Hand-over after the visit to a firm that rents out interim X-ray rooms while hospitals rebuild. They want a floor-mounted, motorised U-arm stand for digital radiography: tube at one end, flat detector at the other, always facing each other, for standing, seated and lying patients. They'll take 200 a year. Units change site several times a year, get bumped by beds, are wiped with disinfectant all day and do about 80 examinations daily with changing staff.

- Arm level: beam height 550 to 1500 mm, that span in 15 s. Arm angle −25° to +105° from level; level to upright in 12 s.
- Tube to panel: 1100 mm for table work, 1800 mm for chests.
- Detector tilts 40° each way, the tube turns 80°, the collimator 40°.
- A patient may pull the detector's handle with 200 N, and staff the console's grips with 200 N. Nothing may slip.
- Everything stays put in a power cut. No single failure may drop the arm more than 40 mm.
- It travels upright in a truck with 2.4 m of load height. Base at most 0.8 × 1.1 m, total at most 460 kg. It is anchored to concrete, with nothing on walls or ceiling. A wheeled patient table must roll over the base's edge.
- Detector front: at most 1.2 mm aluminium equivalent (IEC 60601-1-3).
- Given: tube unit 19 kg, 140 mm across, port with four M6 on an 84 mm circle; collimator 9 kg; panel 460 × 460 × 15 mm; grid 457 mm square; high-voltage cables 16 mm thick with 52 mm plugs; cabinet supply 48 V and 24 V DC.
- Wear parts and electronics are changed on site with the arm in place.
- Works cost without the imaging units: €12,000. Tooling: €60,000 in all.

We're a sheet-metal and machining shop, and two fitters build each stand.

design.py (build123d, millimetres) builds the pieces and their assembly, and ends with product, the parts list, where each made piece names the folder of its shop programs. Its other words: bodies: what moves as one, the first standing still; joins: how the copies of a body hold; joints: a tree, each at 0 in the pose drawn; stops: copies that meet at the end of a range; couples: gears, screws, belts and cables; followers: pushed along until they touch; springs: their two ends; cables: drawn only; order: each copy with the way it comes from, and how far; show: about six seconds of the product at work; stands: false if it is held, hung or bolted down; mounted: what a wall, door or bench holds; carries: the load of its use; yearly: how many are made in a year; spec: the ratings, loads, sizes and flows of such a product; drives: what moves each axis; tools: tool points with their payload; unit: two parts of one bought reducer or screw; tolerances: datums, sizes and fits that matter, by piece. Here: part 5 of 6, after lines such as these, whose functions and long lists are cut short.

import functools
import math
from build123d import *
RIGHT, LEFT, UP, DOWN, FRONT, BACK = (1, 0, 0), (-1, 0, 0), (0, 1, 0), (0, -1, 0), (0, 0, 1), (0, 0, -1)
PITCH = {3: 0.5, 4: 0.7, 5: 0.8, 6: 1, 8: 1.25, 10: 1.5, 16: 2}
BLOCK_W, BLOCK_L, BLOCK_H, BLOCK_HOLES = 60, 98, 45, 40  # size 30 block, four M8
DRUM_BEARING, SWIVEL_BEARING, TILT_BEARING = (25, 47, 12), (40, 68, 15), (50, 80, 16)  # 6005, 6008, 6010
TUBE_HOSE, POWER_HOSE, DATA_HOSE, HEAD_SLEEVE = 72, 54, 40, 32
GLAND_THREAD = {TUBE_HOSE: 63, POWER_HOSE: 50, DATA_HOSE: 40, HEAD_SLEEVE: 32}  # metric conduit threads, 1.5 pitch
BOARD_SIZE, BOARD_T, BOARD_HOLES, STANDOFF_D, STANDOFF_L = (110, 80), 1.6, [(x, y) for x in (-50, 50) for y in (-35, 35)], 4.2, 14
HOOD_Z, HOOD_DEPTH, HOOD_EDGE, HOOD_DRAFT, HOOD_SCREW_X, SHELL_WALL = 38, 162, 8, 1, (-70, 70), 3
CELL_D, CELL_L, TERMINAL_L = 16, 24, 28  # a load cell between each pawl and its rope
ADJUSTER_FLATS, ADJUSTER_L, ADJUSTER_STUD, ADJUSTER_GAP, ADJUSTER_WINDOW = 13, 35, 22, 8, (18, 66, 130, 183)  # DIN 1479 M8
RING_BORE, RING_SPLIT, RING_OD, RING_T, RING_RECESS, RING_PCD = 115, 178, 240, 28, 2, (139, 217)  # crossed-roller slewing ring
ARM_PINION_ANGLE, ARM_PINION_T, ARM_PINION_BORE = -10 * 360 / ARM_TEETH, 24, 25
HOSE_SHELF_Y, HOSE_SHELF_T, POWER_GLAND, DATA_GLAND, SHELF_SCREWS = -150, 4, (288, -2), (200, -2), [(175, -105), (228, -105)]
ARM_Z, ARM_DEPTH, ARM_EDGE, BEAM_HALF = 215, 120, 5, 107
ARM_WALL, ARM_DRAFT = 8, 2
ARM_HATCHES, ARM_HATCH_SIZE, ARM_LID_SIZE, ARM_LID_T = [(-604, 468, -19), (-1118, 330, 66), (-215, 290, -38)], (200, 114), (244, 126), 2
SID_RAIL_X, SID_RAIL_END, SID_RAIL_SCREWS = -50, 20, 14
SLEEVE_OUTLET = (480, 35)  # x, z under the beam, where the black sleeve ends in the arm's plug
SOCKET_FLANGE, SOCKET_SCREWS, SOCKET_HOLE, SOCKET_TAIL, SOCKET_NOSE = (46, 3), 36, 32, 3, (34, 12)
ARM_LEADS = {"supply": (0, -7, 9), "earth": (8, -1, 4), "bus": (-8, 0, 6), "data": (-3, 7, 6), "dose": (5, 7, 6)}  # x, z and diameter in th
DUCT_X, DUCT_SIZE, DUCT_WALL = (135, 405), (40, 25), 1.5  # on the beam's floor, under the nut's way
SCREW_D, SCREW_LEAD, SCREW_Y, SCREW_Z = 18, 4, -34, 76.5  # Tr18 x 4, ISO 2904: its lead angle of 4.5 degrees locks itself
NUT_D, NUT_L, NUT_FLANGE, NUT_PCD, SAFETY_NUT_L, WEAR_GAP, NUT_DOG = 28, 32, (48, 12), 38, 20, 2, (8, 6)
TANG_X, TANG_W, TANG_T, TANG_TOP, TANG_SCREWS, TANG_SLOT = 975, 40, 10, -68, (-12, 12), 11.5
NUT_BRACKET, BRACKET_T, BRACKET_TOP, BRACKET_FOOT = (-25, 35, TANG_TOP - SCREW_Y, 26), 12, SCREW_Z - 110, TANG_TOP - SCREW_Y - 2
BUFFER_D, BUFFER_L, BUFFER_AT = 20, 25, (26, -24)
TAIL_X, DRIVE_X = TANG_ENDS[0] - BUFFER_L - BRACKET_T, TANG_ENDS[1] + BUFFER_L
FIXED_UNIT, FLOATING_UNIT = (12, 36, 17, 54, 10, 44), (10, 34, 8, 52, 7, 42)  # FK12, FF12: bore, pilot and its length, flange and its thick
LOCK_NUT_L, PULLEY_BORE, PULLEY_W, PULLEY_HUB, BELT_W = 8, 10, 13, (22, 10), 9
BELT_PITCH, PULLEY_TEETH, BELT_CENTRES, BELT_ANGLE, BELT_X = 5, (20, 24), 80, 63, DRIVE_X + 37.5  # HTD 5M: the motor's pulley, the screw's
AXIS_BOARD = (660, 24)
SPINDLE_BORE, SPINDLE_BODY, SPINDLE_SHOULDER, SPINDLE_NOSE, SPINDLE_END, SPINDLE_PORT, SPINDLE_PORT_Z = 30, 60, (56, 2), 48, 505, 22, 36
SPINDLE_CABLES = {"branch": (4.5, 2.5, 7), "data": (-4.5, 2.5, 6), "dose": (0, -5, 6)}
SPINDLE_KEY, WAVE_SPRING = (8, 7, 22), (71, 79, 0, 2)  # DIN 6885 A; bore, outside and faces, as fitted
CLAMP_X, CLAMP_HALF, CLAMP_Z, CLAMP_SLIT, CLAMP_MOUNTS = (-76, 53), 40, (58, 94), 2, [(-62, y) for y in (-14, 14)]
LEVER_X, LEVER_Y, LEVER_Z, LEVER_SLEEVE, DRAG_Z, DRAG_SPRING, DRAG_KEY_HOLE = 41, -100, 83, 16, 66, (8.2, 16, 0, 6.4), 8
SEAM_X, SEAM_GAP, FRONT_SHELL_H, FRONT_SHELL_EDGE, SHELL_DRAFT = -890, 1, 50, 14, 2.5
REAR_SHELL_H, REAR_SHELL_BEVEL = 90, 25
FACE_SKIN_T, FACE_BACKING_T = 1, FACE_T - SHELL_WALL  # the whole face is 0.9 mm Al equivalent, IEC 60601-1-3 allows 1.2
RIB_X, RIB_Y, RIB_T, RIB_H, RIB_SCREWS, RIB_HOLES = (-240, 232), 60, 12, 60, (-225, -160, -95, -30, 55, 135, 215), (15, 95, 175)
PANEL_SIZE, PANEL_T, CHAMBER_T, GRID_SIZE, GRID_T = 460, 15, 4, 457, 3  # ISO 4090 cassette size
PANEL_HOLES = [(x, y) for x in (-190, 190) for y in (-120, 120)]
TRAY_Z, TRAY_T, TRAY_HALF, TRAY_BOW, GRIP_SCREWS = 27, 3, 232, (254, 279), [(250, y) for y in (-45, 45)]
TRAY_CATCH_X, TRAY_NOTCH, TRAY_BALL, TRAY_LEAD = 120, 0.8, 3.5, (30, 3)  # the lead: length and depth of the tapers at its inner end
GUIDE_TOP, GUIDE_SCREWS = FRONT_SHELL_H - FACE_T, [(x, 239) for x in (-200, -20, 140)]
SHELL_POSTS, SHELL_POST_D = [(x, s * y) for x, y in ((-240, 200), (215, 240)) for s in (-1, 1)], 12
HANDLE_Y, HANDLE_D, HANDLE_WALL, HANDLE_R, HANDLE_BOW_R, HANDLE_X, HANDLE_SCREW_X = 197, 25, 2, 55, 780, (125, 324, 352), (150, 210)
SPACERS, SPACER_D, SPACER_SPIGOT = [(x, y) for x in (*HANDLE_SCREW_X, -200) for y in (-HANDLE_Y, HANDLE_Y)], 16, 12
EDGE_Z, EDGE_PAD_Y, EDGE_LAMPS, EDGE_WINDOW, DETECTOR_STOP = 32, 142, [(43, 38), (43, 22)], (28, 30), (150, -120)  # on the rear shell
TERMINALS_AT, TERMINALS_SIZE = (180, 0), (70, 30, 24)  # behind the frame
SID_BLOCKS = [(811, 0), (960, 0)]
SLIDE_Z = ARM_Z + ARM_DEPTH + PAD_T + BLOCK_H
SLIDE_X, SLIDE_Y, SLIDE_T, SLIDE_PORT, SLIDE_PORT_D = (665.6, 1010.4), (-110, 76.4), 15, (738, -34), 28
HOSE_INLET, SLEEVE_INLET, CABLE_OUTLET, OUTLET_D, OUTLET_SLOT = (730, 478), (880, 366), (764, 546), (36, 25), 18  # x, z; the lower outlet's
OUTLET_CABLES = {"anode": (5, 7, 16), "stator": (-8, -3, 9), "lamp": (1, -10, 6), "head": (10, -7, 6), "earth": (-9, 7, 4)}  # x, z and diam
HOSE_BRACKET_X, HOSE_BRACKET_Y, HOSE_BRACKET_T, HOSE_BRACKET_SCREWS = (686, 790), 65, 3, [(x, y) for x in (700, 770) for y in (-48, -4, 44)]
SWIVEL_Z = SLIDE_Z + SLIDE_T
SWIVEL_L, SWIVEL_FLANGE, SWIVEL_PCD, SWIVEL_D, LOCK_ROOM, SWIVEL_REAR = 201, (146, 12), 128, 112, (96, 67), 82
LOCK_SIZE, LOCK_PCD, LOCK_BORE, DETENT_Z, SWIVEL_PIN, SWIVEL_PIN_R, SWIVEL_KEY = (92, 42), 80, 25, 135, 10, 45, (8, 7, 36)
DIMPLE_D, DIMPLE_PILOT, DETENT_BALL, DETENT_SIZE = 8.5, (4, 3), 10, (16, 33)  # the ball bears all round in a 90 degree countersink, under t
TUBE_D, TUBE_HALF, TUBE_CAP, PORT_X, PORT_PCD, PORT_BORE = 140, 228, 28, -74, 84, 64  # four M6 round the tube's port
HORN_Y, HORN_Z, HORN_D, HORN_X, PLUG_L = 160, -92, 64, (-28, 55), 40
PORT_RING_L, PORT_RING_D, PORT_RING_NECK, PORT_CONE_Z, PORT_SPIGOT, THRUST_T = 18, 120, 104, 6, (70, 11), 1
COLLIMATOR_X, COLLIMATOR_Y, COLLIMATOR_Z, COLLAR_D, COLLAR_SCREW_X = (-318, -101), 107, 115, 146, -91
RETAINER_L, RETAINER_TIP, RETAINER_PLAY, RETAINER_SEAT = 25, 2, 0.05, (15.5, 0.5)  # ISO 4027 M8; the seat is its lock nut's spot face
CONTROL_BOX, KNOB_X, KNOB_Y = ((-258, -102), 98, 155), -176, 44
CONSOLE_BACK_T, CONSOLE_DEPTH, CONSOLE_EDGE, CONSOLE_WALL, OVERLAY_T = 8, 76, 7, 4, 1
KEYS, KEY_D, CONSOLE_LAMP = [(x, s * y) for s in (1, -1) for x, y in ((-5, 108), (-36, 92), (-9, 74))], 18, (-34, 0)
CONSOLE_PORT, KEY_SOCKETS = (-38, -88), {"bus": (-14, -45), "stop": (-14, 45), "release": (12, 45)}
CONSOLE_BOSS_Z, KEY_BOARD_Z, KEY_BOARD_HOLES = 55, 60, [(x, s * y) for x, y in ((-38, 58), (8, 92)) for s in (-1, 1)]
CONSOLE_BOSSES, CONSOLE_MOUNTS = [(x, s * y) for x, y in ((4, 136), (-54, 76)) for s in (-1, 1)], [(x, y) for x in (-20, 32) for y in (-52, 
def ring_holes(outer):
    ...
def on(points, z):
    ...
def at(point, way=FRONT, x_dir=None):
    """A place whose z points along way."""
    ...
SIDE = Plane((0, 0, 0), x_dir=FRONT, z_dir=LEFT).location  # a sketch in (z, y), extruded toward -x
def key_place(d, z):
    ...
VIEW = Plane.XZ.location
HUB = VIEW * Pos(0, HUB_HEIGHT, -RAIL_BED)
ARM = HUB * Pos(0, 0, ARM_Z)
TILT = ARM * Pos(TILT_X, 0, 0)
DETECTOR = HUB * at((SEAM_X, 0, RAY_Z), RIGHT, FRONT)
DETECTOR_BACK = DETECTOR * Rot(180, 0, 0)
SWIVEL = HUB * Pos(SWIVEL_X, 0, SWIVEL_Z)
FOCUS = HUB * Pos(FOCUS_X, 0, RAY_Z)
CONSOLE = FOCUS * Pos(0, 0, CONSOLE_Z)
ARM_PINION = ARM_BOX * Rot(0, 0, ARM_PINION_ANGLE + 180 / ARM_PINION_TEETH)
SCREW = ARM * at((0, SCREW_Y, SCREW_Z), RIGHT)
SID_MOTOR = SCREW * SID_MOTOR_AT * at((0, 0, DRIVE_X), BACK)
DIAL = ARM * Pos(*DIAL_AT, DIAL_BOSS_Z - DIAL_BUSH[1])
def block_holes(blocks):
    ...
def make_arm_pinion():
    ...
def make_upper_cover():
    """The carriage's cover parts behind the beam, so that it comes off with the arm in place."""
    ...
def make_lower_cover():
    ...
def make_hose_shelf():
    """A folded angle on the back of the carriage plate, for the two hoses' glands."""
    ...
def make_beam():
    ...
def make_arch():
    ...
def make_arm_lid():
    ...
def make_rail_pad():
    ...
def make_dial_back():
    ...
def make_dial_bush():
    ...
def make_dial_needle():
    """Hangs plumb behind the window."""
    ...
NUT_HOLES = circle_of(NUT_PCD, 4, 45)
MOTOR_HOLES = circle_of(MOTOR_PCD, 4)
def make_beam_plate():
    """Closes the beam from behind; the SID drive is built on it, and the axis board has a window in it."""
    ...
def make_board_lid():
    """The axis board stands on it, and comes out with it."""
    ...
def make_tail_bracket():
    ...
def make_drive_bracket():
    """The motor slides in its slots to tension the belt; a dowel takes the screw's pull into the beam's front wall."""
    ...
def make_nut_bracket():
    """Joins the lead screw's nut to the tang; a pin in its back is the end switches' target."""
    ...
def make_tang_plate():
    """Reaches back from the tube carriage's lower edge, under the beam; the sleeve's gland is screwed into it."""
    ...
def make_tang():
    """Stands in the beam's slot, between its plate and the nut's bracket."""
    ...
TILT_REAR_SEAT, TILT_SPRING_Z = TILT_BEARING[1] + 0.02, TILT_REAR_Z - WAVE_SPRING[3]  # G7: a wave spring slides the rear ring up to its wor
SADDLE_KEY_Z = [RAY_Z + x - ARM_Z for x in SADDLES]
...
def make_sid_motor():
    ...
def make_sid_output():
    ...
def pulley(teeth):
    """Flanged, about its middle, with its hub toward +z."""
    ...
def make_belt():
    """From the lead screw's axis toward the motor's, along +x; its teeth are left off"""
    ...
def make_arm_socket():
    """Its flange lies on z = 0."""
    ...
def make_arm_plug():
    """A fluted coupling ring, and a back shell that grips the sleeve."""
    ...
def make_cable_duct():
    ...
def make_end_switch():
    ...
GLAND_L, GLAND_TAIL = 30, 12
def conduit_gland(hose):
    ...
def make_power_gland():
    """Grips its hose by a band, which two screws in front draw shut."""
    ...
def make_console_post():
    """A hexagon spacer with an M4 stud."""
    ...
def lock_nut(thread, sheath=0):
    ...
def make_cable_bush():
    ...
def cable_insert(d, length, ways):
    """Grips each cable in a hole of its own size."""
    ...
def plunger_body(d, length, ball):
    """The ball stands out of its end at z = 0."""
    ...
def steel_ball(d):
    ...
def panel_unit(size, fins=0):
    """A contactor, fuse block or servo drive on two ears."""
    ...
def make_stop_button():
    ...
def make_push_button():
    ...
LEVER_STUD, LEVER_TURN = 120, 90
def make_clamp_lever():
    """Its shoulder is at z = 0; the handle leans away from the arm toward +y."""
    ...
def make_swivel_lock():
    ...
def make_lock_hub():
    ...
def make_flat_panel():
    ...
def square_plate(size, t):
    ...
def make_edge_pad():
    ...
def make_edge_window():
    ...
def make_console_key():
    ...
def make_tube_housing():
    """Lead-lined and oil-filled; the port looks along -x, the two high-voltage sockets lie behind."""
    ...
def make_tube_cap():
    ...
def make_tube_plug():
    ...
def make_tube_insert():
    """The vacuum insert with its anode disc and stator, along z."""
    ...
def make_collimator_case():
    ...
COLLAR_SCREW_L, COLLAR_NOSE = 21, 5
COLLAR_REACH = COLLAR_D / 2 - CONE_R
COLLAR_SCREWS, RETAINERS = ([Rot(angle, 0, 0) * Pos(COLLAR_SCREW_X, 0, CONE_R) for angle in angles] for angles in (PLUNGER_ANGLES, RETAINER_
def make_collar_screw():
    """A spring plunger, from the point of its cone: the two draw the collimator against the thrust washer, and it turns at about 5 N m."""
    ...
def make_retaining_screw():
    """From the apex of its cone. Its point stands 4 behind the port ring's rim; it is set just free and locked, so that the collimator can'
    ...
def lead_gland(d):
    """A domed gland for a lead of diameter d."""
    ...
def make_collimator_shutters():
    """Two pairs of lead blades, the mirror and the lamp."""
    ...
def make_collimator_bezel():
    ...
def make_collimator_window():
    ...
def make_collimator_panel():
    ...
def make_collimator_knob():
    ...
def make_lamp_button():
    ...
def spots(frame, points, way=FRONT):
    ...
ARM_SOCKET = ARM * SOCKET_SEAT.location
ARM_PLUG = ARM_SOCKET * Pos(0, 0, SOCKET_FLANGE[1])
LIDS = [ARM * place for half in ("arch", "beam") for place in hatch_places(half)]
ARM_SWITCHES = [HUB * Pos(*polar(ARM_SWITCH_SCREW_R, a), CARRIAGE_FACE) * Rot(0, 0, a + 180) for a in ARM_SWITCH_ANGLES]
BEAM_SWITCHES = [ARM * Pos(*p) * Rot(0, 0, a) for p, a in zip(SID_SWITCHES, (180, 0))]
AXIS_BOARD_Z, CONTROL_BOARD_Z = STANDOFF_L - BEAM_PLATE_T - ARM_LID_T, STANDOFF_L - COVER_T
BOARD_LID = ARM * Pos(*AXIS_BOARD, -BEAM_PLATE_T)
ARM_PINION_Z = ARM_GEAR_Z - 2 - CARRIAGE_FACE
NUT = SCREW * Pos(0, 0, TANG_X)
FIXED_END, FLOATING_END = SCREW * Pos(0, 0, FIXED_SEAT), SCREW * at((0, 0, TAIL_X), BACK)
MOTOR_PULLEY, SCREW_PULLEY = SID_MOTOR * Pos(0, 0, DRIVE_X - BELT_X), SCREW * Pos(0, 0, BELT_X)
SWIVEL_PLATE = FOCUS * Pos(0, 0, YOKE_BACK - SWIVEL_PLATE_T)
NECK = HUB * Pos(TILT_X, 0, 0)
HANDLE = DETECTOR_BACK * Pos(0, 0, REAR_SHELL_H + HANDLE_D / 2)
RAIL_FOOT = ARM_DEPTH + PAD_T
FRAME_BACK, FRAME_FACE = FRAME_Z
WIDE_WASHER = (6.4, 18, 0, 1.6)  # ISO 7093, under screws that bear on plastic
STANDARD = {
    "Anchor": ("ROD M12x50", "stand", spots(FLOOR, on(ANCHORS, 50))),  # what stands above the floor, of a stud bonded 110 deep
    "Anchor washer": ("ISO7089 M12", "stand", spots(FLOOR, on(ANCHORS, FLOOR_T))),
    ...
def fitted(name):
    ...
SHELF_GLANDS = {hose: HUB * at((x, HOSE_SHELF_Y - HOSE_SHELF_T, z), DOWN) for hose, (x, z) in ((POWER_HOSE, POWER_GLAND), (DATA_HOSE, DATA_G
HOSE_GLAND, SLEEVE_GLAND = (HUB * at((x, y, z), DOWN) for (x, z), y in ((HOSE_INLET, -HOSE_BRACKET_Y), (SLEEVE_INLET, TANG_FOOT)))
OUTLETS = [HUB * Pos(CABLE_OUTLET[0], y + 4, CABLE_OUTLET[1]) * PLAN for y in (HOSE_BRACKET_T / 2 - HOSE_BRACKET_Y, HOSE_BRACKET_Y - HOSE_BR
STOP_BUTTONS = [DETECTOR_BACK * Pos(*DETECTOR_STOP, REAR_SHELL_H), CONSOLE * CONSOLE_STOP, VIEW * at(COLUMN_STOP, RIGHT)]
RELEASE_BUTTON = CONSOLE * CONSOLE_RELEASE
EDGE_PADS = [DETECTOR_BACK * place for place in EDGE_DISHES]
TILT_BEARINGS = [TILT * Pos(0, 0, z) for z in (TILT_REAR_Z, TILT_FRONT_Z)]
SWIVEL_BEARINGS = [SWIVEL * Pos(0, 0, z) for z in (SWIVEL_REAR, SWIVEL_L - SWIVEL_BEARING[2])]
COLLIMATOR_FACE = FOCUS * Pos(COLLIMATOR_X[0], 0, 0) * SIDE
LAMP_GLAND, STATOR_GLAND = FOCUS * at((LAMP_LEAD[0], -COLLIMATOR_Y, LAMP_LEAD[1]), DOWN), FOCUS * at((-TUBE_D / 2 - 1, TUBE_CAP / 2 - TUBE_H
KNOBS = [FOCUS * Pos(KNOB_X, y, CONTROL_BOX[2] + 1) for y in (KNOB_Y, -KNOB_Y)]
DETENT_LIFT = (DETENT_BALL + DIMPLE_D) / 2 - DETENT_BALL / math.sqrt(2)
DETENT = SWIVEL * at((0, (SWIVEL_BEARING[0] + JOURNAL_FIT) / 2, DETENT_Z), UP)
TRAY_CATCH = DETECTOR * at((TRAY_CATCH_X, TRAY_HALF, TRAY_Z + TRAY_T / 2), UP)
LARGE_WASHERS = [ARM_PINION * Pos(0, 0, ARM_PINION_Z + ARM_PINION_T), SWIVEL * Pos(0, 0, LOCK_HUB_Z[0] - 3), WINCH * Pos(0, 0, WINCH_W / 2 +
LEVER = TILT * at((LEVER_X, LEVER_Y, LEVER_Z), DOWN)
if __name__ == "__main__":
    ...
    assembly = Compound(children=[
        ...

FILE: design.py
        ARM_PINION * Pos(0, 0, ARM_PINION_Z) * make_arm_pinion(),  # Arm pinion-1
        *[place * ring(8.4, 36, 0, 3) for place in LARGE_WASHERS],  # Large end washer
        *[place * make_end_switch() for place in ARM_SWITCHES + BEAM_SWITCHES],  # End switch
        HUB * make_hose_shelf(),  # Hose shelf-1
        SHELF_GLANDS[POWER_HOSE] * make_power_gland(),  # Power hose gland-1
        SHELF_GLANDS[POWER_HOSE] * Pos(0, 0, -HOSE_SHELF_T - 5) * lock_nut(GLAND_THREAD[POWER_HOSE], 100),  # Power hose nut-1
        SHELF_GLANDS[DATA_HOSE] * conduit_gland(DATA_HOSE),  # Data hose gland-1
        SHELF_GLANDS[DATA_HOSE] * Pos(0, 0, -HOSE_SHELF_T - 5) * lock_nut(GLAND_THREAD[DATA_HOSE]),  # Data hose nut-1
        HUB * Pos(0, 0, HOOD_Z) * make_upper_cover(),  # Upper cover-1
        HUB * Pos(0, 0, HOOD_Z) * make_lower_cover(),  # Lower cover-1
        ARM * make_beam(),  # Beam-1
        ARM * make_arch(),  # Arch-1
        *[place * make_arm_lid() for place in LIDS],  # Arm lid
        ARM * Pos(0, 0, ARM_DEPTH) * make_rail_pad(),  # Rail pad-1
        ARM * Pos(SID_RAIL_X, 0, RAIL_FOOT) * Rot(0, 0, -90) * profile_rail(SID_RAIL_SCREWS, SID_RAIL_END),  # SID rail-1
        DIAL * make_dial_bush(),  # Dial bush-1
        DIAL * Rot(0, 0, ARM_HATCHES[0][2]) * make_dial_back(),  # Dial back-1
        DIAL * Pos(0, 0, 1) * make_dial_needle(),  # Dial needle-1
        ARM_SOCKET * make_arm_socket(),  # Arm socket-1
        ARM_PLUG * make_arm_plug(),  # Arm plug-1
        ARM * Pos(0, ARM_WALL + 1 - BEAM_HALF + DUCT_SIZE[1] / 2, SLEEVE_OUTLET[1]) * make_cable_duct(),  # Cable duct-1
        SLEEVE_GLAND * conduit_gland(HEAD_SLEEVE),  # Sleeve gland-1
        ARM * make_beam_plate(),  # Beam plate-1
        BOARD_LID * make_board_lid(),  # Board lid-1
        ARM * Pos(*AXIS_BOARD, AXIS_BOARD_Z) * make_axis_board(),  # Axis board-1
        SID_MOTOR * make_sid_motor(),  # SID motor-1
        SID_MOTOR * behind(SID_STACK, 1) * motor_tail(*SID_STACK[1]),  # SID brake-1
        SID_MOTOR * behind(SID_STACK, 2) * motor_tail(*SID_STACK[2]),  # SID encoder-1
        SID_MOTOR * make_sid_output(),  # SID output-1
        MOTOR_PULLEY * pulley(PULLEY_TEETH[0]),  # Motor pulley-1
        SCREW_PULLEY * pulley(PULLEY_TEETH[1]),  # Screw pulley-1
        SCREW_PULLEY * Rot(0, 0, BELT_ANGLE) * make_belt(),  # Belt-1
        SCREW * Pos(0, 0, DRIVE_X) * make_drive_bracket(),  # Drive bracket-1
        SCREW * Pos(0, 0, TAIL_X) * make_tail_bracket(),  # Tail bracket-1
        FIXED_END * bearing_unit(FIXED_UNIT),  # Fixed unit-1
        FLOATING_END * bearing_unit(FLOATING_UNIT),  # Floating unit-1
        *[SCREW * at((*BUFFER_AT, z), way) * plain([(6, -10, 0), (BUFFER_D, 0, BUFFER_L)]) for z, way in ((TAIL_X + BRACKET_T, FRONT), (DRIVE_X, BACK))],  # SID buffer
        SCREW * make_lead_screw(),  # Lead screw-1
        SCREW * ring(FIXED_UNIT[0], 19, LOCK_NUT_Z, LOCK_NUT_Z + LOCK_NUT_L),  # Bearing nut-1
        NUT * make_lead_nut(),  # Lead nut-1
        NUT * make_safety_nut(),  # Safety nut-1
        NUT * make_nut_bracket(),  # Nut bracket-1
        ARM * Pos(TANG_X, 0, SCREW_Z) * make_tang(),  # Tang-1
        HUB * Pos(TANG_X, 0) * make_tang_plate(),  # Tang plate-1
        ARM * make_tilt_plate(),  # Tilt plate-1
        TILT * make_tilt_cap(),  # Tilt cap-1
        TILT * Pos(0, 0, TILT_SPRING_Z) * ring(*WAVE_SPRING),  # Wave spring-1
        TILT * make_tilt_spindle(),  # Tilt spindle-1
        TILT * at((0, 17, SPINDLE_PORT_Z), UP) * cable_insert(SPINDLE_PORT, 10, SPINDLE_CABLES.values()),  # Spindle insert-1
        TILT * make_tilt_clamp(),  # Tilt clamp-1
        TILT * at((LEVER_X, -CLAMP_HALF, DRAG_Z), DOWN) * ring(*DRAG_SPRING),  # Drag spring-1
        LEVER * at((0, 0, 0), BACK) * make_lever_sleeve(),  # Lever sleeve-1
        *[TILT * key_place(SPINDLE_NOSE, z) * parallel_key(SPINDLE_KEY) for z in SADDLE_KEY_Z],  # Spindle key
        *[place * inner_ring(TILT_BEARING) for place in TILT_BEARINGS],  # Tilt bearing inner
        *[place * outer_ring(TILT_BEARING) for place in TILT_BEARINGS],  # Tilt bearing outer
        LEVER * make_clamp_lever(),  # Clamp lever-1
        NECK * make_neck_front(),  # Neck front-1
        NECK * make_neck_back(),  # Neck back-1
        *[TILT * Pos(0, 0, z) * make_saddle() for z in SADDLE_KEY_Z],  # Saddle
        DETECTOR * make_detector_frame(),  # Detector frame-1
        *[DETECTOR * Pos(0, y, FRAME_BACK) * make_frame_rib() for y in (-RIB_Y, RIB_Y)],  # Frame rib
        DETECTOR * Pos(0, 0, FRAME_FACE) * make_flat_panel(),  # Flat panel-1
        DETECTOR * Pos(0, 0, FRAME_FACE + PANEL_T) * square_plate(PANEL_SIZE, CHAMBER_T),  # Exposure chamber-1
        DETECTOR_BACK * Pos(*TERMINALS_AT, -FRAME_BACK) * panel_unit(TERMINALS_SIZE),  # Terminal strip-1
        DETECTOR * make_lower_guide(),  # Lower guide-1
        DETECTOR * make_upper_guide(),  # Upper guide-1
        TRAY_CATCH * Pos(0, 0, 0.2) * plunger_body(6, 14, TRAY_BALL),  # Tray plunger-1
        TRAY_CATCH * Pos(0, 0, TRAY_BALL / 2 - TRAY_NOTCH) * steel_ball(TRAY_BALL),  # Tray ball-1
        DETECTOR * Pos(0, 0, TRAY_Z) * make_grid_tray(),  # Grid tray-1
        DETECTOR * Pos(0, 0, TRAY_Z + TRAY_T) * square_plate(GRID_SIZE, GRID_T),  # Grid-1
        DETECTOR * Pos(0, 0, TRAY_Z + TRAY_T) * make_tray_grip(),  # Tray grip-1
        DETECTOR * make_front_shell(),  # Front shell-1
        DETECTOR * Pos(0, 0, GUIDE_TOP) * make_face_backing(),  # Face backing-1
        DETECTOR * Pos(0, 0, GUIDE_TOP + FACE_BACKING_T) * make_face_core(),  # Face core-1
        DETECTOR * Pos(0, 0, FRONT_SHELL_H - FACE_SKIN_T) * make_face_plate(),  # Face plate-1
        *[DETECTOR * Pos(*p, FRAME_FACE) * make_shell_post() for p in SHELL_POSTS],  # Shell post
        *[DETECTOR * Pos(*p, FRAME_BACK - SPACER_L) * make_shell_spacer() for p in SPACERS],  # Shell spacer
        DETECTOR_BACK * make_rear_shell(),  # Rear shell-1
        HANDLE * make_handle(),  # Handle-1
        *[HANDLE * at((HANDLE_X[0], y, 0), LEFT) * make_handle_plug() for y in (-HANDLE_Y, HANDLE_Y)],  # Handle plug
        *[place * make_edge_pad() for place in EDGE_PADS],  # Edge pad
        *[place * Pos(0, y, 1.2) * plain([(17, 0, 1)]) for place in EDGE_PADS for y in (-23, 23)],  # Edge key
        DETECTOR_BACK * edge_place(*EDGE_LAMPS[0][::-1]) * plain([(4.95, -10, 0), (6.5, 0, 1.5)]),  # Ready lamp-1
        DETECTOR_BACK * edge_place(*EDGE_LAMPS[1][::-1]) * plain([(4.95, -10, 0), (6.5, 0, 1.5)]),  # Fault lamp-1
        DETECTOR_BACK * edge_place(*EDGE_WINDOW[::-1]) * make_edge_window(),  # Remote receiver-1
        *[place * make_stop_button() for place in STOP_BUTTONS],  # Stop button
        RELEASE_BUTTON * make_push_button(),  # Release button-1
        *[place * Pos(0, 0, -wall - 5) * lock_nut(16) for place, wall in zip((*STOP_BUTTONS[:2], RELEASE_BUTTON), (SHELL_WALL, CONSOLE_WALL + 0.4, CONSOLE_WALL + 0.4))],  # Stop button nut
        *[ARM * Pos(*p, RAIL_FOOT) * Rot(0, 0, 90) * make_guide_block() for p in SID_BLOCKS],  # SID block
        HUB * Pos(0, 0, SLIDE_Z) * make_tube_carriage(),  # Tube carriage-1
        SWIVEL * make_swivel_housing(),  # Swivel housing-1
        SWIVEL * make_swivel_spindle(),  # Swivel spindle-1
        *[place * inner_ring(SWIVEL_BEARING) for place in SWIVEL_BEARINGS],  # Swivel bearing inner
        *[place * outer_ring(SWIVEL_BEARING) for place in SWIVEL_BEARINGS],  # Swivel bearing outer
        SWIVEL * key_place(LOCK_BORE, SWIVEL_KEY_Z) * parallel_key(SWIVEL_KEY),  # Swivel key-1
        SWIVEL * Pos(0, 0, LOCK_ROOM[1]) * make_swivel_lock(),  # Swivel lock-1
        SWIVEL * make_lock_hub(),  # Lock hub-1
        DETENT * Pos(0, 0, 0.5) * plunger_body(*DETENT_SIZE, DETENT_BALL),  # Detent plunger-1
        DETENT * Pos(0, 0, DETENT_BALL / 2 - DETENT_LIFT) * steel_ball(DETENT_BALL),  # Detent ball-1
        HUB * make_support_cover(),  # Support cover-1
        HUB * make_swivel_cover(),  # Swivel cover-1
        HUB * make_hose_bracket(),  # Hose bracket-1
        HUB * make_outlet_bracket(),  # Outlet bracket-1
        OUTLETS[0] * cable_insert(OUTLET_D[0], 8, OUTLET_CABLES.values()),  # Lower outlet-1
        OUTLETS[1] * cable_insert(OUTLET_D[1], 8, [(0, 0, 16)]),  # Upper outlet-1
        HOSE_GLAND * conduit_gland(TUBE_HOSE),  # Tube hose gland-1
        HOSE_GLAND * Pos(0, 0, -HOSE_BRACKET_T - 5) * lock_nut(GLAND_THREAD[TUBE_HOSE]),  # Tube hose nut-1
        SWIVEL_PLATE * make_swivel_plate(),  # Swivel plate-1
        FOCUS * make_tube_yoke(),  # Tube yoke-1
        FOCUS * make_tube_housing(),  # Tube housing-1
        FOCUS * at((0, TUBE_HALF - TUBE_CAP, 0), UP) * make_tube_cap(),  # Cathode cap-1

        FOCUS * at((0, TUBE_CAP - TUBE_HALF, 0), DOWN, LEFT) * make_tube_cap(),  # Anode cap-1
        FOCUS * at((0, 0, 0), UP) * make_tube_insert(),  # Tube insert-1
        STATOR_GLAND * lead_gland(9),  # Stator gland-1
        FOCUS * at((HORN_X[0], HORN_Y, HORN_Z), LEFT) * make_tube_plug(),  # Cathode plug-1
        FOCUS * at((HORN_X[0], -HORN_Y, HORN_Z), LEFT) * make_tube_plug(),  # Anode plug-1
        FOCUS * Pos(YOKE_WEB, 0, 0) * SIDE * make_port_ring(),  # Port ring-1
        FOCUS * Pos(YOKE_WEB - PORT_RING_L, 0, 0) * SIDE * make_thrust_washer(),  # Thrust washer-1
        *[FOCUS * place * make_collar_screw() for place in COLLAR_SCREWS],  # Collar screw
        *[FOCUS * place * Pos(0, 0, RETAINER_PLAY) * make_retaining_screw() for place in RETAINERS],  # Retaining screw
        FOCUS * make_collimator_case(),  # Collimator case-1
        LAMP_GLAND * lead_gland(6),  # Collimator gland-1
        FOCUS * make_collimator_shutters(),  # Collimator shutters-1
        COLLIMATOR_FACE * make_collimator_bezel(),  # Collimator bezel-1
        COLLIMATOR_FACE * make_collimator_window(),  # Collimator window-1
        FOCUS * Pos(0, 0, CONTROL_BOX[2]) * make_collimator_panel(),  # Collimator panel-1
        FOCUS * Pos(-131, 0, CONTROL_BOX[2] + 1) * make_lamp_button(),  # Collimator button-1
        *[place * make_collimator_knob() for place in KNOBS],  # Collimator knob
        CONSOLE * make_console_back(),  # Console back-1
        CONSOLE * Pos(*CONSOLE_PORT, -CONSOLE_BACK_T) * make_cable_bush(),  # Cable bush-1
        HUB * Pos(*SLIDE_PORT, SWIVEL_Z + HOSE_BRACKET_T / 2 - 4) * Rot(0, 0, -90) * cable_insert(SLIDE_PORT_D, 8, ARM_LEADS.values()),  # Support insert-1
        CONSOLE * make_console_case(),  # Console case-1
        *[CONSOLE * Pos(*p) * make_console_post() for p in CONSOLE_BOSSES],  # Console post
        *[place * ring(*WIDE_WASHER) for place in spots(DETECTOR_BACK, on(SPACERS[4:], REAR_SHELL_H))],  # Wide washer
        CONSOLE * Pos(0, 0, CONSOLE_DEPTH - OVERLAY_T) * make_overlay(),  # Overlay-1
        CONSOLE * Pos(0, 0, KEY_BOARD_Z) * make_key_board(),  # Key board-1
        *[CONSOLE * Pos(*p, KEY_BOARD_Z + BOARD_T) * make_console_key() for p in KEYS],  # Console key
        CONSOLE * Pos(*CONSOLE_LAMP, CONSOLE_DEPTH) * plain([(5.4, -10, 0), (7, 0, 1)]),  # Light pipe-1
        *[CONSOLE * grip_foot(side) * make_grip_post() for side in (1, -1)],  # Grip post
        *[CONSOLE * grip_root(side) * make_grip() for side in (1, -1)],  # Grip
        *fitted("Anchor"),  # Anchor
        *fitted("Anchor washer"),  # Anchor washer
        *fitted("Anchor nut"),  # Anchor nut
        *fitted("Foot screw"),  # Foot screw
        *fitted("Elbow screw"),  # Elbow screw
        *fitted("Lift switch nut"),  # Lift switch nut
        *fitted("Slack switch nut"),  # Slack switch nut
        *fitted("Lift rail screw"),  # Lift rail screw
        *fitted("Holder screw"),  # Holder screw
        *fitted("Lift stop screw"),  # Lift stop screw
        *fitted("Strip screw"),  # Strip screw
        *fitted("Tension screw"),  # Tension screw
        *fitted("Shroud screw"),  # Shroud screw
        *fitted("Winch screw"),  # Winch screw
        *fitted("Lift gearbox screw"),  # Lift gearbox screw
        *fitted("Drum housing screw"),  # Drum housing screw
        *fitted("Drum set screw"),  # Drum set screw
        *fitted("Rope set screw"),  # Rope set screw
        *fitted("Keeper screw"),  # Keeper screw
        *fitted("Drum shaft screw"),  # Drum shaft screw
        *fitted("Cap screw"),  # Cap screw
        *fitted("Rear cover screw"),  # Rear cover screw
        *fitted("Side cover screw"),  # Side cover screw
        *fitted("Unit screw"),  # Unit screw
        *fitted("Earth screw"),  # Earth screw
        *fitted("Beam earth screw"),  # Beam earth screw
        *fitted("Yoke earth screw"),  # Yoke earth screw
        *fitted("Control standoff"),  # Control standoff
        *fitted("Control board screw"),  # Control board screw
        *fitted("Lift block screw"),  # Lift block screw
        *fitted("Spine screw"),  # Spine screw
        *fitted("Spine dowel"),  # Spine dowel
        *fitted("Bridge screw"),  # Bridge screw
        *fitted("Adjuster nut"),  # Adjuster nut
        *fitted("Adjuster lid screw"),  # Adjuster lid screw
        *fitted("Outer ring screw"),  # Outer ring screw
        *fitted("Inner ring screw"),  # Inner ring screw
        *fitted("Arm stop screw"),  # Arm stop screw
        *fitted("Carriage switch screw"),  # Carriage switch screw
        *fitted("Shelf screw"),  # Shelf screw
        *fitted("Arm gearbox screw"),  # Arm gearbox screw
        *fitted("Arm pinion screw"),  # Arm pinion screw
        *fitted("Gear screw"),  # Gear screw
        *fitted("Post screw"),  # Post screw
        *fitted("Flag screw"),  # Flag screw
        *fitted("Carriage cover screw"),  # Carriage cover screw
        *fitted("Hub dowel"),  # Hub dowel
        *fitted("Hub screw"),  # Hub screw
        *fitted("Socket screw"),  # Socket screw
        *fitted("SID rail screw"),  # SID rail screw
        *fitted("Dial screw"),  # Dial screw
        *fitted("Lid screw"),  # Lid screw
        *fitted("Beam plate screw"),  # Beam plate screw
        *fitted("Bracket screw"),  # Bracket screw
        *fitted("Drive dowel"),  # Drive dowel
        *fitted("Fixed unit screw"),  # Fixed unit screw
        *fitted("Floating unit screw"),  # Floating unit screw
        *fitted("SID motor screw"),  # SID motor screw
        *fitted("Motor pulley screw"),  # Motor pulley screw
        *fitted("Screw pulley screw"),  # Screw pulley screw
        *fitted("Nut screw"),  # Nut screw
        *fitted("SID flag"),  # SID flag
        *fitted("Arm switch screw"),  # Arm switch screw
        *fitted("Axis standoff"),  # Axis standoff
        *fitted("Board lid screw"),  # Board lid screw
        *fitted("Axis board screw"),  # Axis board screw
        *fitted("Tilt dowel"),  # Tilt dowel
        *fitted("Tilt plate screw"),  # Tilt plate screw
        *fitted("Tilt cap screw"),  # Tilt cap screw
        *fitted("Tilt stop screw"),  # Tilt stop screw
        *fitted("Tilt pin"),  # Tilt pin
        *fitted("Tilt clamp screw"),  # Tilt clamp screw
        *fitted("Drag screw"),  # Drag screw
        *fitted("Saddle screw"),  # Saddle screw
        *fitted("Saddle set screw"),  # Saddle set screw
        *fitted("Spacer screw"),  # Spacer screw
        *fitted("Rib screw"),  # Rib screw
        *fitted("Panel screw"),  # Panel screw
        *fitted("Frame screw"),  # Frame screw
        *fitted("Terminal screw"),  # Terminal screw
        *fitted("Rear shell screw"),  # Rear shell screw
        *fitted("Handle screw"),  # Handle screw
        *fitted("Tray grip screw"),  # Tray grip screw
        *fitted("Neck screw"),  # Neck screw
        *fitted("SID block screw"),  # SID block screw
        *fitted("Tang screw"),  # Tang screw
        *fitted("Tang bolt"),  # Tang bolt
        *fitted("Swivel housing screw"),  # Swivel housing screw
        *fitted("Swivel dowel"),  # Swivel dowel
        *fitted("Hose bracket screw"),  # Hose bracket screw
        *fitted("Swivel stop pin"),  # Swivel stop pin
        *fitted("Swivel pin"),  # Swivel pin
        *fitted("Lock screw"),  # Lock screw
        *fitted("Lock hub screw"),  # Lock hub screw
        *fitted("Support screw"),  # Support screw
        *fitted("Pivot dowel"),  # Pivot dowel
        *fitted("Pivot screw"),  # Pivot screw
        *fitted("Yoke dowel"),  # Yoke dowel
        *fitted("Yoke screw"),  # Yoke screw
        *fitted("Port screw"),  # Port screw
        *fitted("Collar pin"),  # Collar pin
        *fitted("Retaining nut"),  # Retaining nut
        *fitted("Console mount screw"),  # Console mount screw
        *fitted("Grip post screw"),  # Grip post screw
        *fitted("Console insert"),  # Console insert
        *fitted("Console screw"),  # Console screw
        *fitted("Key board screw"),  # Key board screw
        *fitted("Grip pin"),  # Grip pin
        *fitted("Grip screw"),  # Grip screw
    ])


# ---- The product
def copies(name, *numbers):
    return [f"{name}-{k}" for k in numbers or range(1, len(STANDARD[name][2]) + 1)]


def named(text):
    """Copies from a list such as "Hub, Pawl 1 2": a name without numbers is its first copy."""
    items = [(" ".join(w for w in item.split() if not w.isdigit()), [w for w in item.split() if w.isdigit()]) for item in text.split(",")]
    return [name if name[0] == "@" else f"{name}-{k}" for name, numbers in items for k in numbers or [1]]


def point(frame, x=0, y=0, z=0):
    return [round(v, 3) for v in (frame * Pos(x, y, z)).position]


def toward(way, frame=VIEW):
    return [round(v, 5) + 0 for v in (frame * Pos(*way)).position - frame.position]


def put(text, way=None, travel=60, frame=VIEW):
    return [{"put": named(text), **({"from": toward(way, frame), "travel": travel} if way else {})}]


def fasten(*names, way=FRONT):
    """Steps that bring standard parts in along their own axes."""
    steps = []
    for name in names:
        size, _, places = STANDARD[name]
        ways = [toward(way, place) for place in places]
        length = float(size.split("x")[1]) if "x" in size else 40
        steps += [{"put": [c for c, w in zip(copies(name), ways) if w == one], "from": one, "travel": length + 2} for k, one in enumerate(ways) if one not in ways[:k]]
    return steps


def group(name, *steps):
    return [{"group": name, "steps": sum(steps, [])}]


def made(name, material, finish, **more):
    return {name: {"folder": name.lower().replace(" ", "_"), "material": material, "finish": finish, **more}}


def bought(what, **parts):
    """The parts of one bought unit: name=(finish, grams, threads)."""
    return {name.replace("_", " "): {"bought": what, "finish": finish, **({"grams": grams} if grams else {}), **({"threads": threads[0]} if threads else {})} for name, (finish, grams, *threads) in parts.items()}


def threads(points, d, depth, way=FRONT, male=False, pitch=None):
    return [{"male": male, "d": d, "pitch": pitch or PITCH[d], "from": list(p), "to": list(Vector(p) - Vector(way) * depth)} for p in points]


ORIGIN = [(0, 0, 0)]
WHITE, BLUE, GRIP_BLUE, SLATE = "#f1f2f1 paint", "#8db4cf paint", "#7f9cc0 paint", "#66778a paint"
WHITE_PLASTIC, HOSE_WHITE, ZINC, BLACK, MOTOR_GREY, ALUMINIUM = "#f1f2f1 plastic", "#dde2e0 plastic", "zinc steel", "black plastic", "#4a5560 paint", "aluminium"
S235, C45, BAR, SHEET, CAST = "mild steel S235", "steel C45", "aluminium 6061-T6", "aluminium 5052-H32", "aluminium A356"
BLOCK_THREADS = threads(on(block_holes([(0, 0)]), BLOCK_H), 8, 12)
BARREL_THREAD = threads(ORIGIN, 8, 30, male=True, pitch=1)
PULLEY_THREAD = threads([(PULLEY_HUB[0] / 2, 0, PULLEY_SCREW_Z)], 4, (PULLEY_HUB[0] - PULLEY_BORE) / 2, RIGHT)
BUTTON_THREAD = threads(ORIGIN, 16, 12, male=True, pitch=1)
COLLAR_THREADS = [t for place in COLLAR_SCREWS + RETAINERS for t in
                  threads([tuple((place * Pos(0, 0, COLLAR_REACH - RETAINER_SEAT[1])).position)], 8, (COLLAR_D - PORT_RING_D) / 2 - RETAINER_SEAT[1], tuple(Plane(place).z_dir))]

PIECES = {
    **made("Floor plate", S235, SLATE), **made("Foot flange", S235, WHITE), **made("Column face", S235, WHITE), **made("Column shell", S235, WHITE), **made("Head plate", S235, WHITE),
    **made("Strip", "steel DC01", "#86a3c6 paint"), **made("Strip block", BAR, ALUMINIUM), **made("Strip holder", BAR, ALUMINIUM), **made("Foot shroud", "steel DC01", WHITE), **made("Lift stop", "stainless steel 303", "stainless steel"),
    **made("Service cover", S235, ZINC), **made("Motor hatch", S235, WHITE), **made("Lower side cover", S235, WHITE), **made("Upper side cover", S235, WHITE), **made("Control board", "FR4", "green plastic"),
    **made("Gearbox cheek", S235, ZINC), **made("Bearing cheek", S235, ZINC), **made("Drum", "structural steel S355", ZINC), **made("Drum shaft", C45, "blackened steel"), **made("Drum housing", BAR, ALUMINIUM),
    **made("Rope keeper", "stainless steel 303", "stainless steel"), **made("Catch pin", "alloy steel 42CrMo4", "blackened steel"), **made("Cap", "ABS", WHITE_PLASTIC),
    **made("Carriage plate", S235, ZINC), **made("Adjuster lid", SHEET, ALUMINIUM), **made("Spine", "structural steel S355", ZINC), **made("Pawl", C45, "blackened steel"), **made("Catch bridge", S235, ZINC),
    **made("Catch bush", "brass C360", "brass"), **made("Catch spring", "spring steel", "steel"), **made("Hub", BAR, ALUMINIUM), **made("Arm gear", C45, "blackened steel"),
    **made("Arm pinion", "alloy steel 42CrMo4", "blackened steel"), **made("Stop post", "structural steel S355", ZINC), **made("Rotation flag", "steel DC01", ZINC), **made("Hose shelf", S235, WHITE),
    **made("Upper cover", "ABS", WHITE_PLASTIC), **made("Lower cover", "ABS", WHITE_PLASTIC),
    **made("Beam", CAST, WHITE), **made("Arch", CAST, WHITE), **made("Arm lid", SHEET, WHITE), **made("Rail pad", BAR, WHITE),
    **made("Dial bush", "brass C360", "brass"), **made("Dial back", SHEET, "#68727f paint"), **made("Dial needle", SHEET, "#b0202c paint"),
    **made("Beam plate", SHEET, WHITE), **made("Board lid", SHEET, WHITE), **made("Axis board", "FR4", "green plastic"), **made("Tang", S235, ZINC), **made("Tang plate", S235, WHITE),
    **made("Drive bracket", BAR, ALUMINIUM), **made("Tail bracket", BAR, ALUMINIUM), **made("Nut bracket", S235, ZINC),
    **made("Tilt plate", BAR, WHITE), **made("Tilt cap", BAR, WHITE), **made("Tilt spindle", "structural steel S355", "blackened steel"), **made("Tilt clamp", BAR, ALUMINIUM), **made("Lever sleeve", "stainless steel 303", "stainless steel"),
    **made("Neck front", "ABS", WHITE_PLASTIC), **made("Neck back", "ABS", WHITE_PLASTIC), **made("Saddle", BAR, ALUMINIUM), **made("Detector frame", BAR, ALUMINIUM), **made("Frame rib", BAR, ALUMINIUM),
    **made("Lower guide", "acetal (POM)", WHITE_PLASTIC), **made("Upper guide", "acetal (POM)", WHITE_PLASTIC), **made("Grid tray", SHEET, BLUE), **made("Tray grip", "PA12", BLUE),
    **made("Front shell", "ABS", WHITE_PLASTIC), **made("Rear shell", "ABS", WHITE_PLASTIC), **made("Face plate", "phenolic laminate", "#25262c plastic"),
    **made("Face core", "foam", WHITE_PLASTIC), **made("Face backing", "phenolic laminate", "#25262c plastic"),
    **made("Shell post", "ABS", WHITE_PLASTIC), **made("Shell spacer", BAR, ALUMINIUM), **made("Handle", S235, BLUE), **made("Handle plug", BAR, BLUE),
    **made("Tube carriage", BAR, ALUMINIUM), **made("Swivel housing", BAR, ALUMINIUM), **made("Swivel spindle", C45, "blackened steel"), **made("Support cover", "ABS", WHITE_PLASTIC),
    **made("Swivel cover", "ABS", WHITE_PLASTIC), **made("Hose bracket", S235, WHITE), **made("Outlet bracket", S235, WHITE), **made("Swivel plate", BAR, WHITE), **made("Thrust washer", "acetal (POM)", WHITE_PLASTIC),
    **made("Tube yoke", S235, WHITE), **made("Port ring", "brass C360", "brass"), **made("Console back", SHEET, WHITE), **made("Console case", "ABS", WHITE_PLASTIC),
    **made("Overlay", "PC", "#8d9db0 plastic"), **made("Key board", "FR4", "green plastic"), **made("Grip", CAST, GRIP_BLUE), **made("Grip post", BAR, ALUMINIUM),
    **bought("size 30 linear guide, profile rail with sealed blocks", Lift_rail=("steel", 7400), SID_rail=("steel", 4700), Lift_block=("steel", 880, BLOCK_THREADS), SID_block=("steel", 880, BLOCK_THREADS)),
    **bought("DC motor 48 V 400 W 1500 rpm with worm gearbox 100:1 of 130 N m, spring-applied brake 24 V 20 W of 5 N m and multi-turn encoder",
             Lift_gearbox=(ALUMINIUM, 5400), Lift_output=("steel", 450), Lift_motor=(MOTOR_GREY, 5200), Lift_brake=("blackened steel", 1200), Lift_encoder=(BLACK, 250)),
    **bought("DC motor 48 V 250 W 1500 rpm with helical-worm gearbox 200:1 of 130 N m, spring-applied brake 24 V 16 W of 4 N m and multi-turn encoder",
             Arm_gearbox=(ALUMINIUM, 5400), Arm_output=("steel", 280, threads([(0, 0, ARM_PINION_Z + ARM_PINION_T - 1)], 8, 20)), Arm_motor=(MOTOR_GREY, 3000), Arm_brake=("blackened steel", 700), Arm_encoder=(BLACK, 110)),
    **bought("DC motor 24 V 180 W 1600 rpm with spring-applied brake 24 V 10 W of 2 N m and multi-turn encoder",
             SID_motor=(MOTOR_GREY, 2200, threads(on(MOTOR_HOLES, 0), 5, 10, BACK)), SID_output=("steel", 45), SID_brake=("blackened steel", 450), SID_encoder=(BLACK, 70)),
    **bought("lead screw Tr18 x 4 with machined ends, bronze flanged nut and safety nut", Lead_screw=("steel", 1500, threads([(0, 0, LOCK_NUT_Z + LOCK_NUT_L)], FIXED_UNIT[0], LOCK_NUT_L + 2, male=True, pitch=1)),
             Lead_nut=("bronze", 210, threads(on(NUT_HOLES, TANG_W / 2), 5, NUT_FLANGE[1], BACK)), Safety_nut=("bronze", 60)),
    **bought("fixed bearing unit FK12, two angular-contact bearings", Fixed_unit=("blackened steel", 250)), **bought("floating bearing unit FF12", Floating_unit=("blackened steel", 130)),
    **bought("bearing lock nut M12 x 1", Bearing_nut=("blackened steel", 12, threads([(0, 0, LOCK_NUT_Z + LOCK_NUT_L)], FIXED_UNIT[0], LOCK_NUT_L, pitch=1))),
    **bought("timing pulley HTD 5M-9, 20 teeth, bore 10", Motor_pulley=(ALUMINIUM, 30, PULLEY_THREAD)), **bought("timing pulley HTD 5M-9, 24 teeth, bore 10", Screw_pulley=(ALUMINIUM, 42, PULLEY_THREAD)),
    **bought("timing belt HTD 270-5M-9", Belt=("black rubber", 9)), **bought("rubber buffer 20 x 25 with M6 stud", SID_buffer=("black rubber", 15, threads(ORIGIN, 6, 10, male=True))),
    **bought("sealed crossed-roller slewing bearing 115 x 240 x 28", Slewing_ring_outer=("steel", 4200, threads(on(ring_holes(True), 0), 8, RING_T, BACK)), Slewing_ring_inner=("steel", 2900)),
    **bought("BEARING 6005", Drum_bearing_inner=("steel", 0), Drum_bearing_outer=("steel", 0)),
    **bought("sealed ball bearing 6010-2RS, 50 x 80 x 16", Tilt_bearing_inner=("steel", 90), Tilt_bearing_outer=("steel", 170)),
    **bought("sealed ball bearing 6008-2RS, 40 x 68 x 15", Swivel_bearing_inner=("steel", 65), Swivel_bearing_outer=("steel", 125)),
    **bought("spring-applied tooth brake 24 V 15 W, 80 N m", Swivel_lock=("blackened steel", 1300), Lock_hub=("steel", 480)),
    **bought("in-line load cell 5 kN, two M8 studs, breaking load 15 kN, with amplifier 24 V, 0 to 10 V", Rope_cell=("stainless steel", 35, threads(ORIGIN, 8, 14, male=True) + threads([(0, 0, CELL_L + ADJUSTER_STUD)], 8, ADJUSTER_STUD, male=True))),
    **bought("steel wire rope 5 mm 7 x 19, the turns on the drum", Rope_coil=("steel", 140)), **bought("steel wire rope 5 mm 7 x 19, the left-hand turns on the drum", Left_rope_coil=("steel", 140)),
    **bought("swageless stud terminal for 5 mm wire rope, M8 left-hand", Rope_terminal=("stainless steel", 24, threads(ORIGIN, 8, ADJUSTER_STUD, male=True))),
    **bought("hexagon turnbuckle DIN 1479 M8, right-hand and left-hand thread", Rope_adjuster=(ZINC, 26, threads(ORIGIN, 8, ADJUSTER_L / 2, BACK) + threads([(0, 0, ADJUSTER_L)], 8, ADJUSTER_L / 2))),
    **bought("thin lock nut M8, left-hand", Terminal_nut=(ZINC, 3, threads(ORIGIN, 8, 4, BACK))),
    **bought("parallel key DIN 6885 A 8 x 7 x 63", Drum_key=("steel", 27)), **bought("parallel key DIN 6885 A 8 x 7 x 56", Gearbox_key=("steel", 24)),
    **bought("parallel key DIN 6885 A 8 x 7 x 36", Swivel_key=("steel", 15)), **bought("parallel key DIN 6885 A 8 x 7 x 22", Spindle_key=("steel", 9)),
    **bought("wave spring washer 71 x 79, free 4, 400 N at 2", Wave_spring=("blackened steel", 6)),
    **bought("shaft end washer 8.4 x 36 x 3", Large_end_washer=(ZINC, 22)), **bought("stack of six disc springs 16 x 8.2 x 0.9, free 7.5, 725 N at 6.4", Drag_spring=("blackened steel", 6)),
    **bought("stack of twelve disc springs 12.5 x 6.2 x 0.7, free 12, 500 N at 10", Strip_spring=("blackened steel", 6)),
    **bought("inductive proximity switch M8 x 1, range 2, 24 V, normally closed", Barrel_switch=("stainless steel", 8, BARREL_THREAD)),
    **bought("inductive proximity switch M8 x 1, range 2, 24 V 200 mA, normally open", Slack_switch=("stainless steel", 8, BARREL_THREAD)),  # conducts while the taut ropes hold the bridge up to it
    **bought("flat inductive end switch, sensing face on top, range 4, 24 V, normally closed", End_switch=("#e0b020 plastic", 4)),
    **bought("spring ball plunger M16 x 33, reinforced, 90 to 180 N", Detent_plunger=("blackened steel", 32, threads([(0, 0, DETENT_SIZE[1])], *DETENT_SIZE, male=True)), Detent_ball=("steel", 0)),
    **bought("spring plunger M8 x 16 with acetal cone point, set to 80 N", Collar_screw=("blackened steel", 5, threads([(0, 0, COLLAR_SCREW_L)], 8, COLLAR_SCREW_L - COLLAR_NOSE, male=True))),
    **bought("steel set screw ISO 4027 M8 x 25, cone point, 45H", Retaining_screw=("blackened steel", 8, threads([(0, 0, RETAINER_TIP / 2 + RETAINER_L)], 8, RETAINER_L - 3, male=True))),
    **bought("spring ball plunger M6 x 14, 19 to 28 N", Tray_plunger=("blackened steel", 2, threads([(0, 0, 14)], 6, 14, male=True)), Tray_ball=("steel", 0)),
    **bought("indexing clamp lever M10 x 120", Clamp_lever=("stainless steel", 290, threads(ORIGIN, 10, LEVER_STUD, male=True))),
    **bought("divisible flanged conduit elbow for 72 mm hose", Tube_hose_elbow=(HOSE_WHITE, 160)), **bought("flanged conduit elbow for 54 mm hose", Power_hose_elbow=(HOSE_WHITE, 110)),
    **bought("flanged conduit elbow for 40 mm hose", Data_hose_elbow=(HOSE_WHITE, 75)),
    **{name: piece for hose, kind, gland in ((TUBE_HOSE, "divisible ", "Tube hose gland"), (POWER_HOSE, "band-clamp ", "Power hose gland"), (DATA_HOSE, "", "Data hose gland"), (HEAD_SLEEVE, "", "Sleeve gland")) for name, piece in
       bought(f"{kind}conduit gland M{GLAND_THREAD[hose]} x 1.5 for {hose} mm hose", **{gland: (BLACK if hose == HEAD_SLEEVE else HOSE_WHITE, 0, threads(ORIGIN, GLAND_THREAD[hose], GLAND_TAIL, male=True, pitch=1.5))}).items()},
    **{name: piece for hose, kind, nut in ((TUBE_HOSE, ", divisible", "Tube hose nut"), (POWER_HOSE, " with sheath", "Power hose nut"), (DATA_HOSE, "", "Data hose nut")) for name, piece in
       bought(f"lock nut M{GLAND_THREAD[hose]} x 1.5{kind}", **{nut: (HOSE_WHITE, 0, threads(ORIGIN, GLAND_THREAD[hose], 5, BACK, pitch=1.5))}).items()},
    **bought("keyed circular hybrid connector 40 mm with screw coupling and square flange: 24 V 25 A, earth, 22 signal and 8 data contacts",
             Arm_socket=("black paint", 70, threads([(0, 0, SOCKET_FLANGE[1] + SOCKET_NOSE[1])], *SOCKET_NOSE, male=True, pitch=1.5)), Arm_plug=("black paint", 75, threads(ORIGIN, *SOCKET_NOSE, BACK, pitch=1.5))),
    **bought("self-adhesive PVC wiring duct 40 x 25 with lid, 270 long", Cable_duct=("#9aa0a6 plastic", 70)),
    **bought("keyed industrial connector, 48 V 35 A, 24 V 25 A, earth, signal, exposure-control and RJ45 modules", Base_connector=(MOTOR_GREY, 260)),
    **bought("split cable entry frame with three clamping grommets", Cable_entry=(BLACK, 80)),
    **bought("slit and ribbed rubber cable grommet 32, four ways", Carriage_insert=("black rubber", 12)), **bought("slit and ribbed rubber cable grommet 28, five ways", Support_insert=("black rubber", 4)),
    **bought("slit and ribbed rubber cable grommet 25, one way", Upper_outlet=("black rubber", 3)), **bought("slit and ribbed rubber cable grommet 36, five ways", Lower_outlet=("black rubber", 6)),
    **bought("slit and ribbed rubber cable grommet 22, three ways", Spindle_insert=("black rubber", 4)),
    **bought("ring terminal M4 with toothed washer", Earth_lug=("tin", 2)),
    **bought("terminal block with fuses 32 A and 20 A", Fuse_block=("#9aa0a6 plastic", 160)),
    **bought("plug-in terminal strip, 16 poles, 24 V 4 A", Terminal_strip=("#9aa0a6 plastic", 60)),
    **bought("two-pole DC contactor 40 A with mirror contact, coil 24 V 4 W", Contactor=("#3c4148 plastic", 380)),
    **bought("DC servo drive 48 V 15 A, 30 A peak, CANopen, with limit inputs and a 24 V auxiliary supply for logic and brake output", Servo_drive=(ALUMINIUM, 330)),
    **bought("emergency stop button 16 mm, normally closed, 24 V 3 A", Stop_button=("red plastic", 22, BUTTON_THREAD)),
    **bought("push button 16 mm, normally open, 24 V 1 A", Release_button=("#2a5caa plastic", 12, BUTTON_THREAD)),
    **bought("lock nut M16 x 1", Stop_button_nut=(BLACK, 0, threads(ORIGIN, 16, 5, BACK, pitch=1))),
    **bought("self-adhesive membrane keypad with two keys", Edge_pad=("#8a90a0 plastic", 2), Edge_key=("#d8dce0 plastic", 0)),
    **bought("green panel lamp 5 mm 24 V", Ready_lamp=("#1e5a34 plastic", 0)), **bought("red panel lamp 5 mm 24 V", Fault_lamp=("#6a1418 plastic", 0)),
    **bought("infrared remote receiver with window, 3.3 V", Remote_receiver=("#c9ccce plastic", 0)),
    **bought("tactile key switch 12 mm with round cap", Console_key=("#2a5caa plastic", 3)), **bought("light pipe 5.4 mm", Light_pipe=("#2f6a3c plastic", 0)),
    **bought("brass hexagon spacer M4 x 55, male and female", Console_post=("brass", 18, threads(ORIGIN, 4, 10, BACK) + threads([(0, 0, CONSOLE_BOSS_Z + 7)], 4, 7, male=True))),
    **bought("ribbed nylon cable bush for a 14 mm hole", Cable_bush=(BLACK, 0)), **bought("washer ISO 7093 6.4 x 18", Wide_washer=(ZINC, 3)),
    **bought("flat-panel detector 430 x 430, a-Si with CsI, 24 V 20 W, gigabit Ethernet", Flat_panel=("#30343a plastic", 4600, threads(on(PANEL_HOLES, 0), 4, 8, BACK))),
    **bought("three-field ionisation chamber for exposure control, 24 V", Exposure_chamber=("#b9bec4 plastic", 1200)),
    **bought("anti-scatter grid 457 x 457, 10:1, focused at 1300 mm", Grid=(ALUMINIUM, 1900)),
    **bought("X-ray source unit with rotating anode, 150 kV, 300 kHU, foci 0.6 and 1.2, with thermal switch",
             Tube_housing=("#dcd8c8 paint", 12500, threads([(PORT_X, y, z) for z, y in PORT_HOLES], 6, 14, LEFT)),
             Cathode_cap=("#a9b1be paint", 1200), Anode_cap=("#a9b1be paint", 1200), Tube_insert=("copper", 4000), Cathode_plug=("chrome", 150), Anode_plug=("chrome", 150), Stator_gland=(WHITE_PLASTIC, 0)),
    **bought("manual X-ray collimator with 24 V 20 W light field and friction knobs",
             Collimator_case=(WHITE, 7200, COLLAR_THREADS), Collimator_shutters=("#5a5e66 paint", 1800), Collimator_gland=(WHITE_PLASTIC, 0),
             Collimator_bezel=("#e4e7ea plastic", 70), Collimator_window=("#23242c plastic", 55), Collimator_panel=("#8d9db0 plastic", 22), Collimator_button=(WHITE_PLASTIC, 0), Collimator_knob=("#9dbde6 plastic", 18)),
    **bought("hardened dowel pin ISO 8734 10 x 24", Swivel_stop_pin=("steel", 15)), **bought("hardened dowel pin ISO 8734 10 x 30", Spine_dowel=("steel", 18)),
    **bought("hardened dowel pin ISO 8734 10 x 40", Tilt_pin=("steel", 25), Swivel_pin=("steel", 25)),
    **{name: {"bought": size, **({"hosted": True} if name == "Anchor" else {})} for name, (size, _, _) in STANDARD.items() if not size.startswith("ISO8734")},
}

BODIES = {
    "stand": "Floor plate",
    "drum": "Drum, Rope coil, Left rope coil, Drum shaft, Drum key, Gearbox key, Lift output, Drum bearing inner, Large end washer 3",
    "carriage": "Carriage plate, Adjuster lid, Lift block 1 2 3 4, Carriage insert, Spine, Catch pin, Slack switch, Catch spring, Slewing ring outer, Arm gearbox, Arm motor, Arm brake, Arm encoder, End switch 1 2, Hose shelf, Power hose gland, Power hose nut, Data hose gland, Data hose nut, Upper cover, Lower cover",
    "catch": "Pawl 1 2, Catch bridge, Catch bush 1 2, Rope cell 1 2, Rope adjuster 1 2, Terminal nut 1 2, Rope terminal 1 2",
    "arm pinion": "Arm pinion, Arm output, Large end washer 1",
    "arm": "Beam, Arch, Hub, Slewing ring inner, Arm gear, Stop post, Rotation flag, Arm lid 1 2 3, Rail pad, SID rail, Dial bush, Dial back, Arm socket, Arm plug, Cable duct, Beam plate, Axis board, Board lid, Earth lug 6, End switch 3 4, "
           "SID motor, SID brake, SID encoder, Belt, Drive bracket, Tail bracket, Fixed unit, Floating unit, SID buffer 1 2, Tilt plate, Tilt cap, Wave spring, Tilt clamp, Drag spring, Tilt bearing outer 1 2",
    "needle": "Dial needle",
    "lead screw": "Lead screw, Bearing nut, Screw pulley",
    "motor pulley": "Motor pulley, SID output",
    "lever": "Clamp lever, Lever sleeve",
    "detector": "Tilt spindle, Spindle insert, Tray plunger, Spindle key 1 2, Tilt bearing inner 1 2, Neck front, Neck back, Saddle 1 2, Detector frame, Frame rib 1 2, Terminal strip, Flat panel, Exposure chamber, Lower guide, Upper guide, Front shell, Face plate, Face core, Face backing, "
                "Shell post 1 2 3 4, Shell spacer 1 2 3 4 5 6, Rear shell, Handle, Handle plug 1 2, Edge pad 1 2, Edge key 1 2 3 4, Ready lamp, Fault lamp, Remote receiver, Stop button 1, Stop button nut 1, Wide washer 1 2",
    "tray": "Grid tray, Grid, Tray grip",
    "tray ball": "Tray ball",
    "detent ball": "Detent ball",
    "slide": "Tube carriage, SID block 1 2, Tang, Tang plate, Nut bracket, Lead nut, Safety nut, Swivel housing, Swivel bearing outer 1 2, Swivel lock, Detent plunger, Support cover, Swivel cover, Support insert, "
             "Hose bracket, Outlet bracket, Lower outlet, Upper outlet, Tube hose gland, Tube hose nut, Sleeve gland",
    "head": "Tube yoke, Swivel plate, Swivel spindle, Swivel bearing inner 1 2, Swivel key, Lock hub, Large end washer 2, Tube housing, Cathode cap, Anode cap, Tube insert, Cathode plug, Anode plug, Stator gland, Port ring, Thrust washer, Console back, Console case, Overlay, Key board, "
            "Console key 1 2 3 4 5 6, Light pipe, Grip 1 2, Stop button 2, Release button, Stop button nut 2 3, Console post 1 2 3 4, Cable bush, Grip post 1 2, Earth lug 7",
    "collimator": "Collimator case, Collimator shutters, Collimator bezel, Collimator window, Collimator panel, Collimator button, Collimator gland, Collar screw 1 2, Retaining screw 1 2 3 4",
    "upper knob": "Collimator knob 1",
    "lower knob": "Collimator knob 2",
}


def joined(how, first, others):
    return [[named(first)[0], other, how] for other in named(others)]


JOINS = [
    *joined("weld", "Column face", "Column shell, Foot flange, Head plate"), *joined("weld", "Column shell", "Foot flange, Head plate"),  # MAG welds, the long seams dressed flush
    *joined("weld", "Beam", "Arch"),  # TIG butt weld, dressed flush
    *joined("press", "Service cover", "Control standoff 1 2 3 4"), *joined("press", "Board lid", "Axis standoff 1 2 3 4"),  # self-clinching
    *joined("press", "Carriage plate", "Carriage insert"), *joined("press", "Tilt spindle", "Spindle insert"),
    *joined("press", "Hose bracket", "Lower outlet, Support insert"), *joined("press", "Outlet bracket", "Upper outlet"), *joined("glue", "Beam", "Cable duct"),
    *joined("linked", "Drum", "Rope coil, Left rope coil"),
    *joined("press", "Drum shaft", "Drum bearing inner"), *joined("press", "Drum housing", "Drum bearing outer"),
    *joined("press", "Spine", "Catch pin, Spine dowel 1 2"), *joined("press", "Drive bracket", "Drive dowel"), *joined("press", "Nut bracket", "SID flag"), *joined("press", "Hub", "Hub dowel"), *joined("press", "Tilt plate", "Tilt dowel 1 2"),
    *joined("press", "Tilt spindle", "Tilt bearing inner 1 2, Tilt pin"), *joined("press", "Arch", "Tilt bearing outer 2"),
    *joined("clamp", "Tilt spindle", "Neck front, Neck back"),
    *joined("glue", "Flat panel", "Exposure chamber"),  # by removable tape at its rim
    *joined("glue", "Grid tray", "Grid"), *joined("glue", "Front shell", "Face backing, Shell post 1 2 3 4"),
    *joined("glue", "Face core", "Face backing, Face plate"),  # unfilled epoxy, 0.1 thick over the whole face; laid up in the shell's window and cured cold between flat plates
    *joined("glue", "Rear shell", "Edge pad 1 2, Ready lamp, Fault lamp, Remote receiver"),
    *joined("press", "Swivel housing", "Swivel bearing outer 1 2, Swivel stop pin 1 2"), *joined("press", "Swivel spindle", "Swivel bearing inner 1 2, Pivot dowel 1 2"),
    *joined("press", "Tube carriage", "Swivel dowel 1 2"), *joined("press", "Swivel plate", "Swivel pin, Yoke dowel 1 2"),
    *joined("press", "Tube yoke", "Collar pin"), *joined("press", "Console back", "Cable bush 1"), *joined("press", "Console case", "Console insert 1 2 3 4"),  # the inserts are knurled and set hot
    *joined("glue", "Console case", "Overlay, Light pipe"), *joined("solder", "Key board", "Console key 1 2 3 4 5 6"), *joined("press", "Grip 1", "Grip pin 1"), *joined("press", "Grip 2", "Grip pin 2"),
]


def joint(name, kind, parent, body, frame, span=None, way=FRONT, **more):
    return {"name": name, "type": kind, "on": parent, "moves": body, "at": point(frame), "axis": toward(way, frame), **({"range": list(span)} if span else {}), **more}
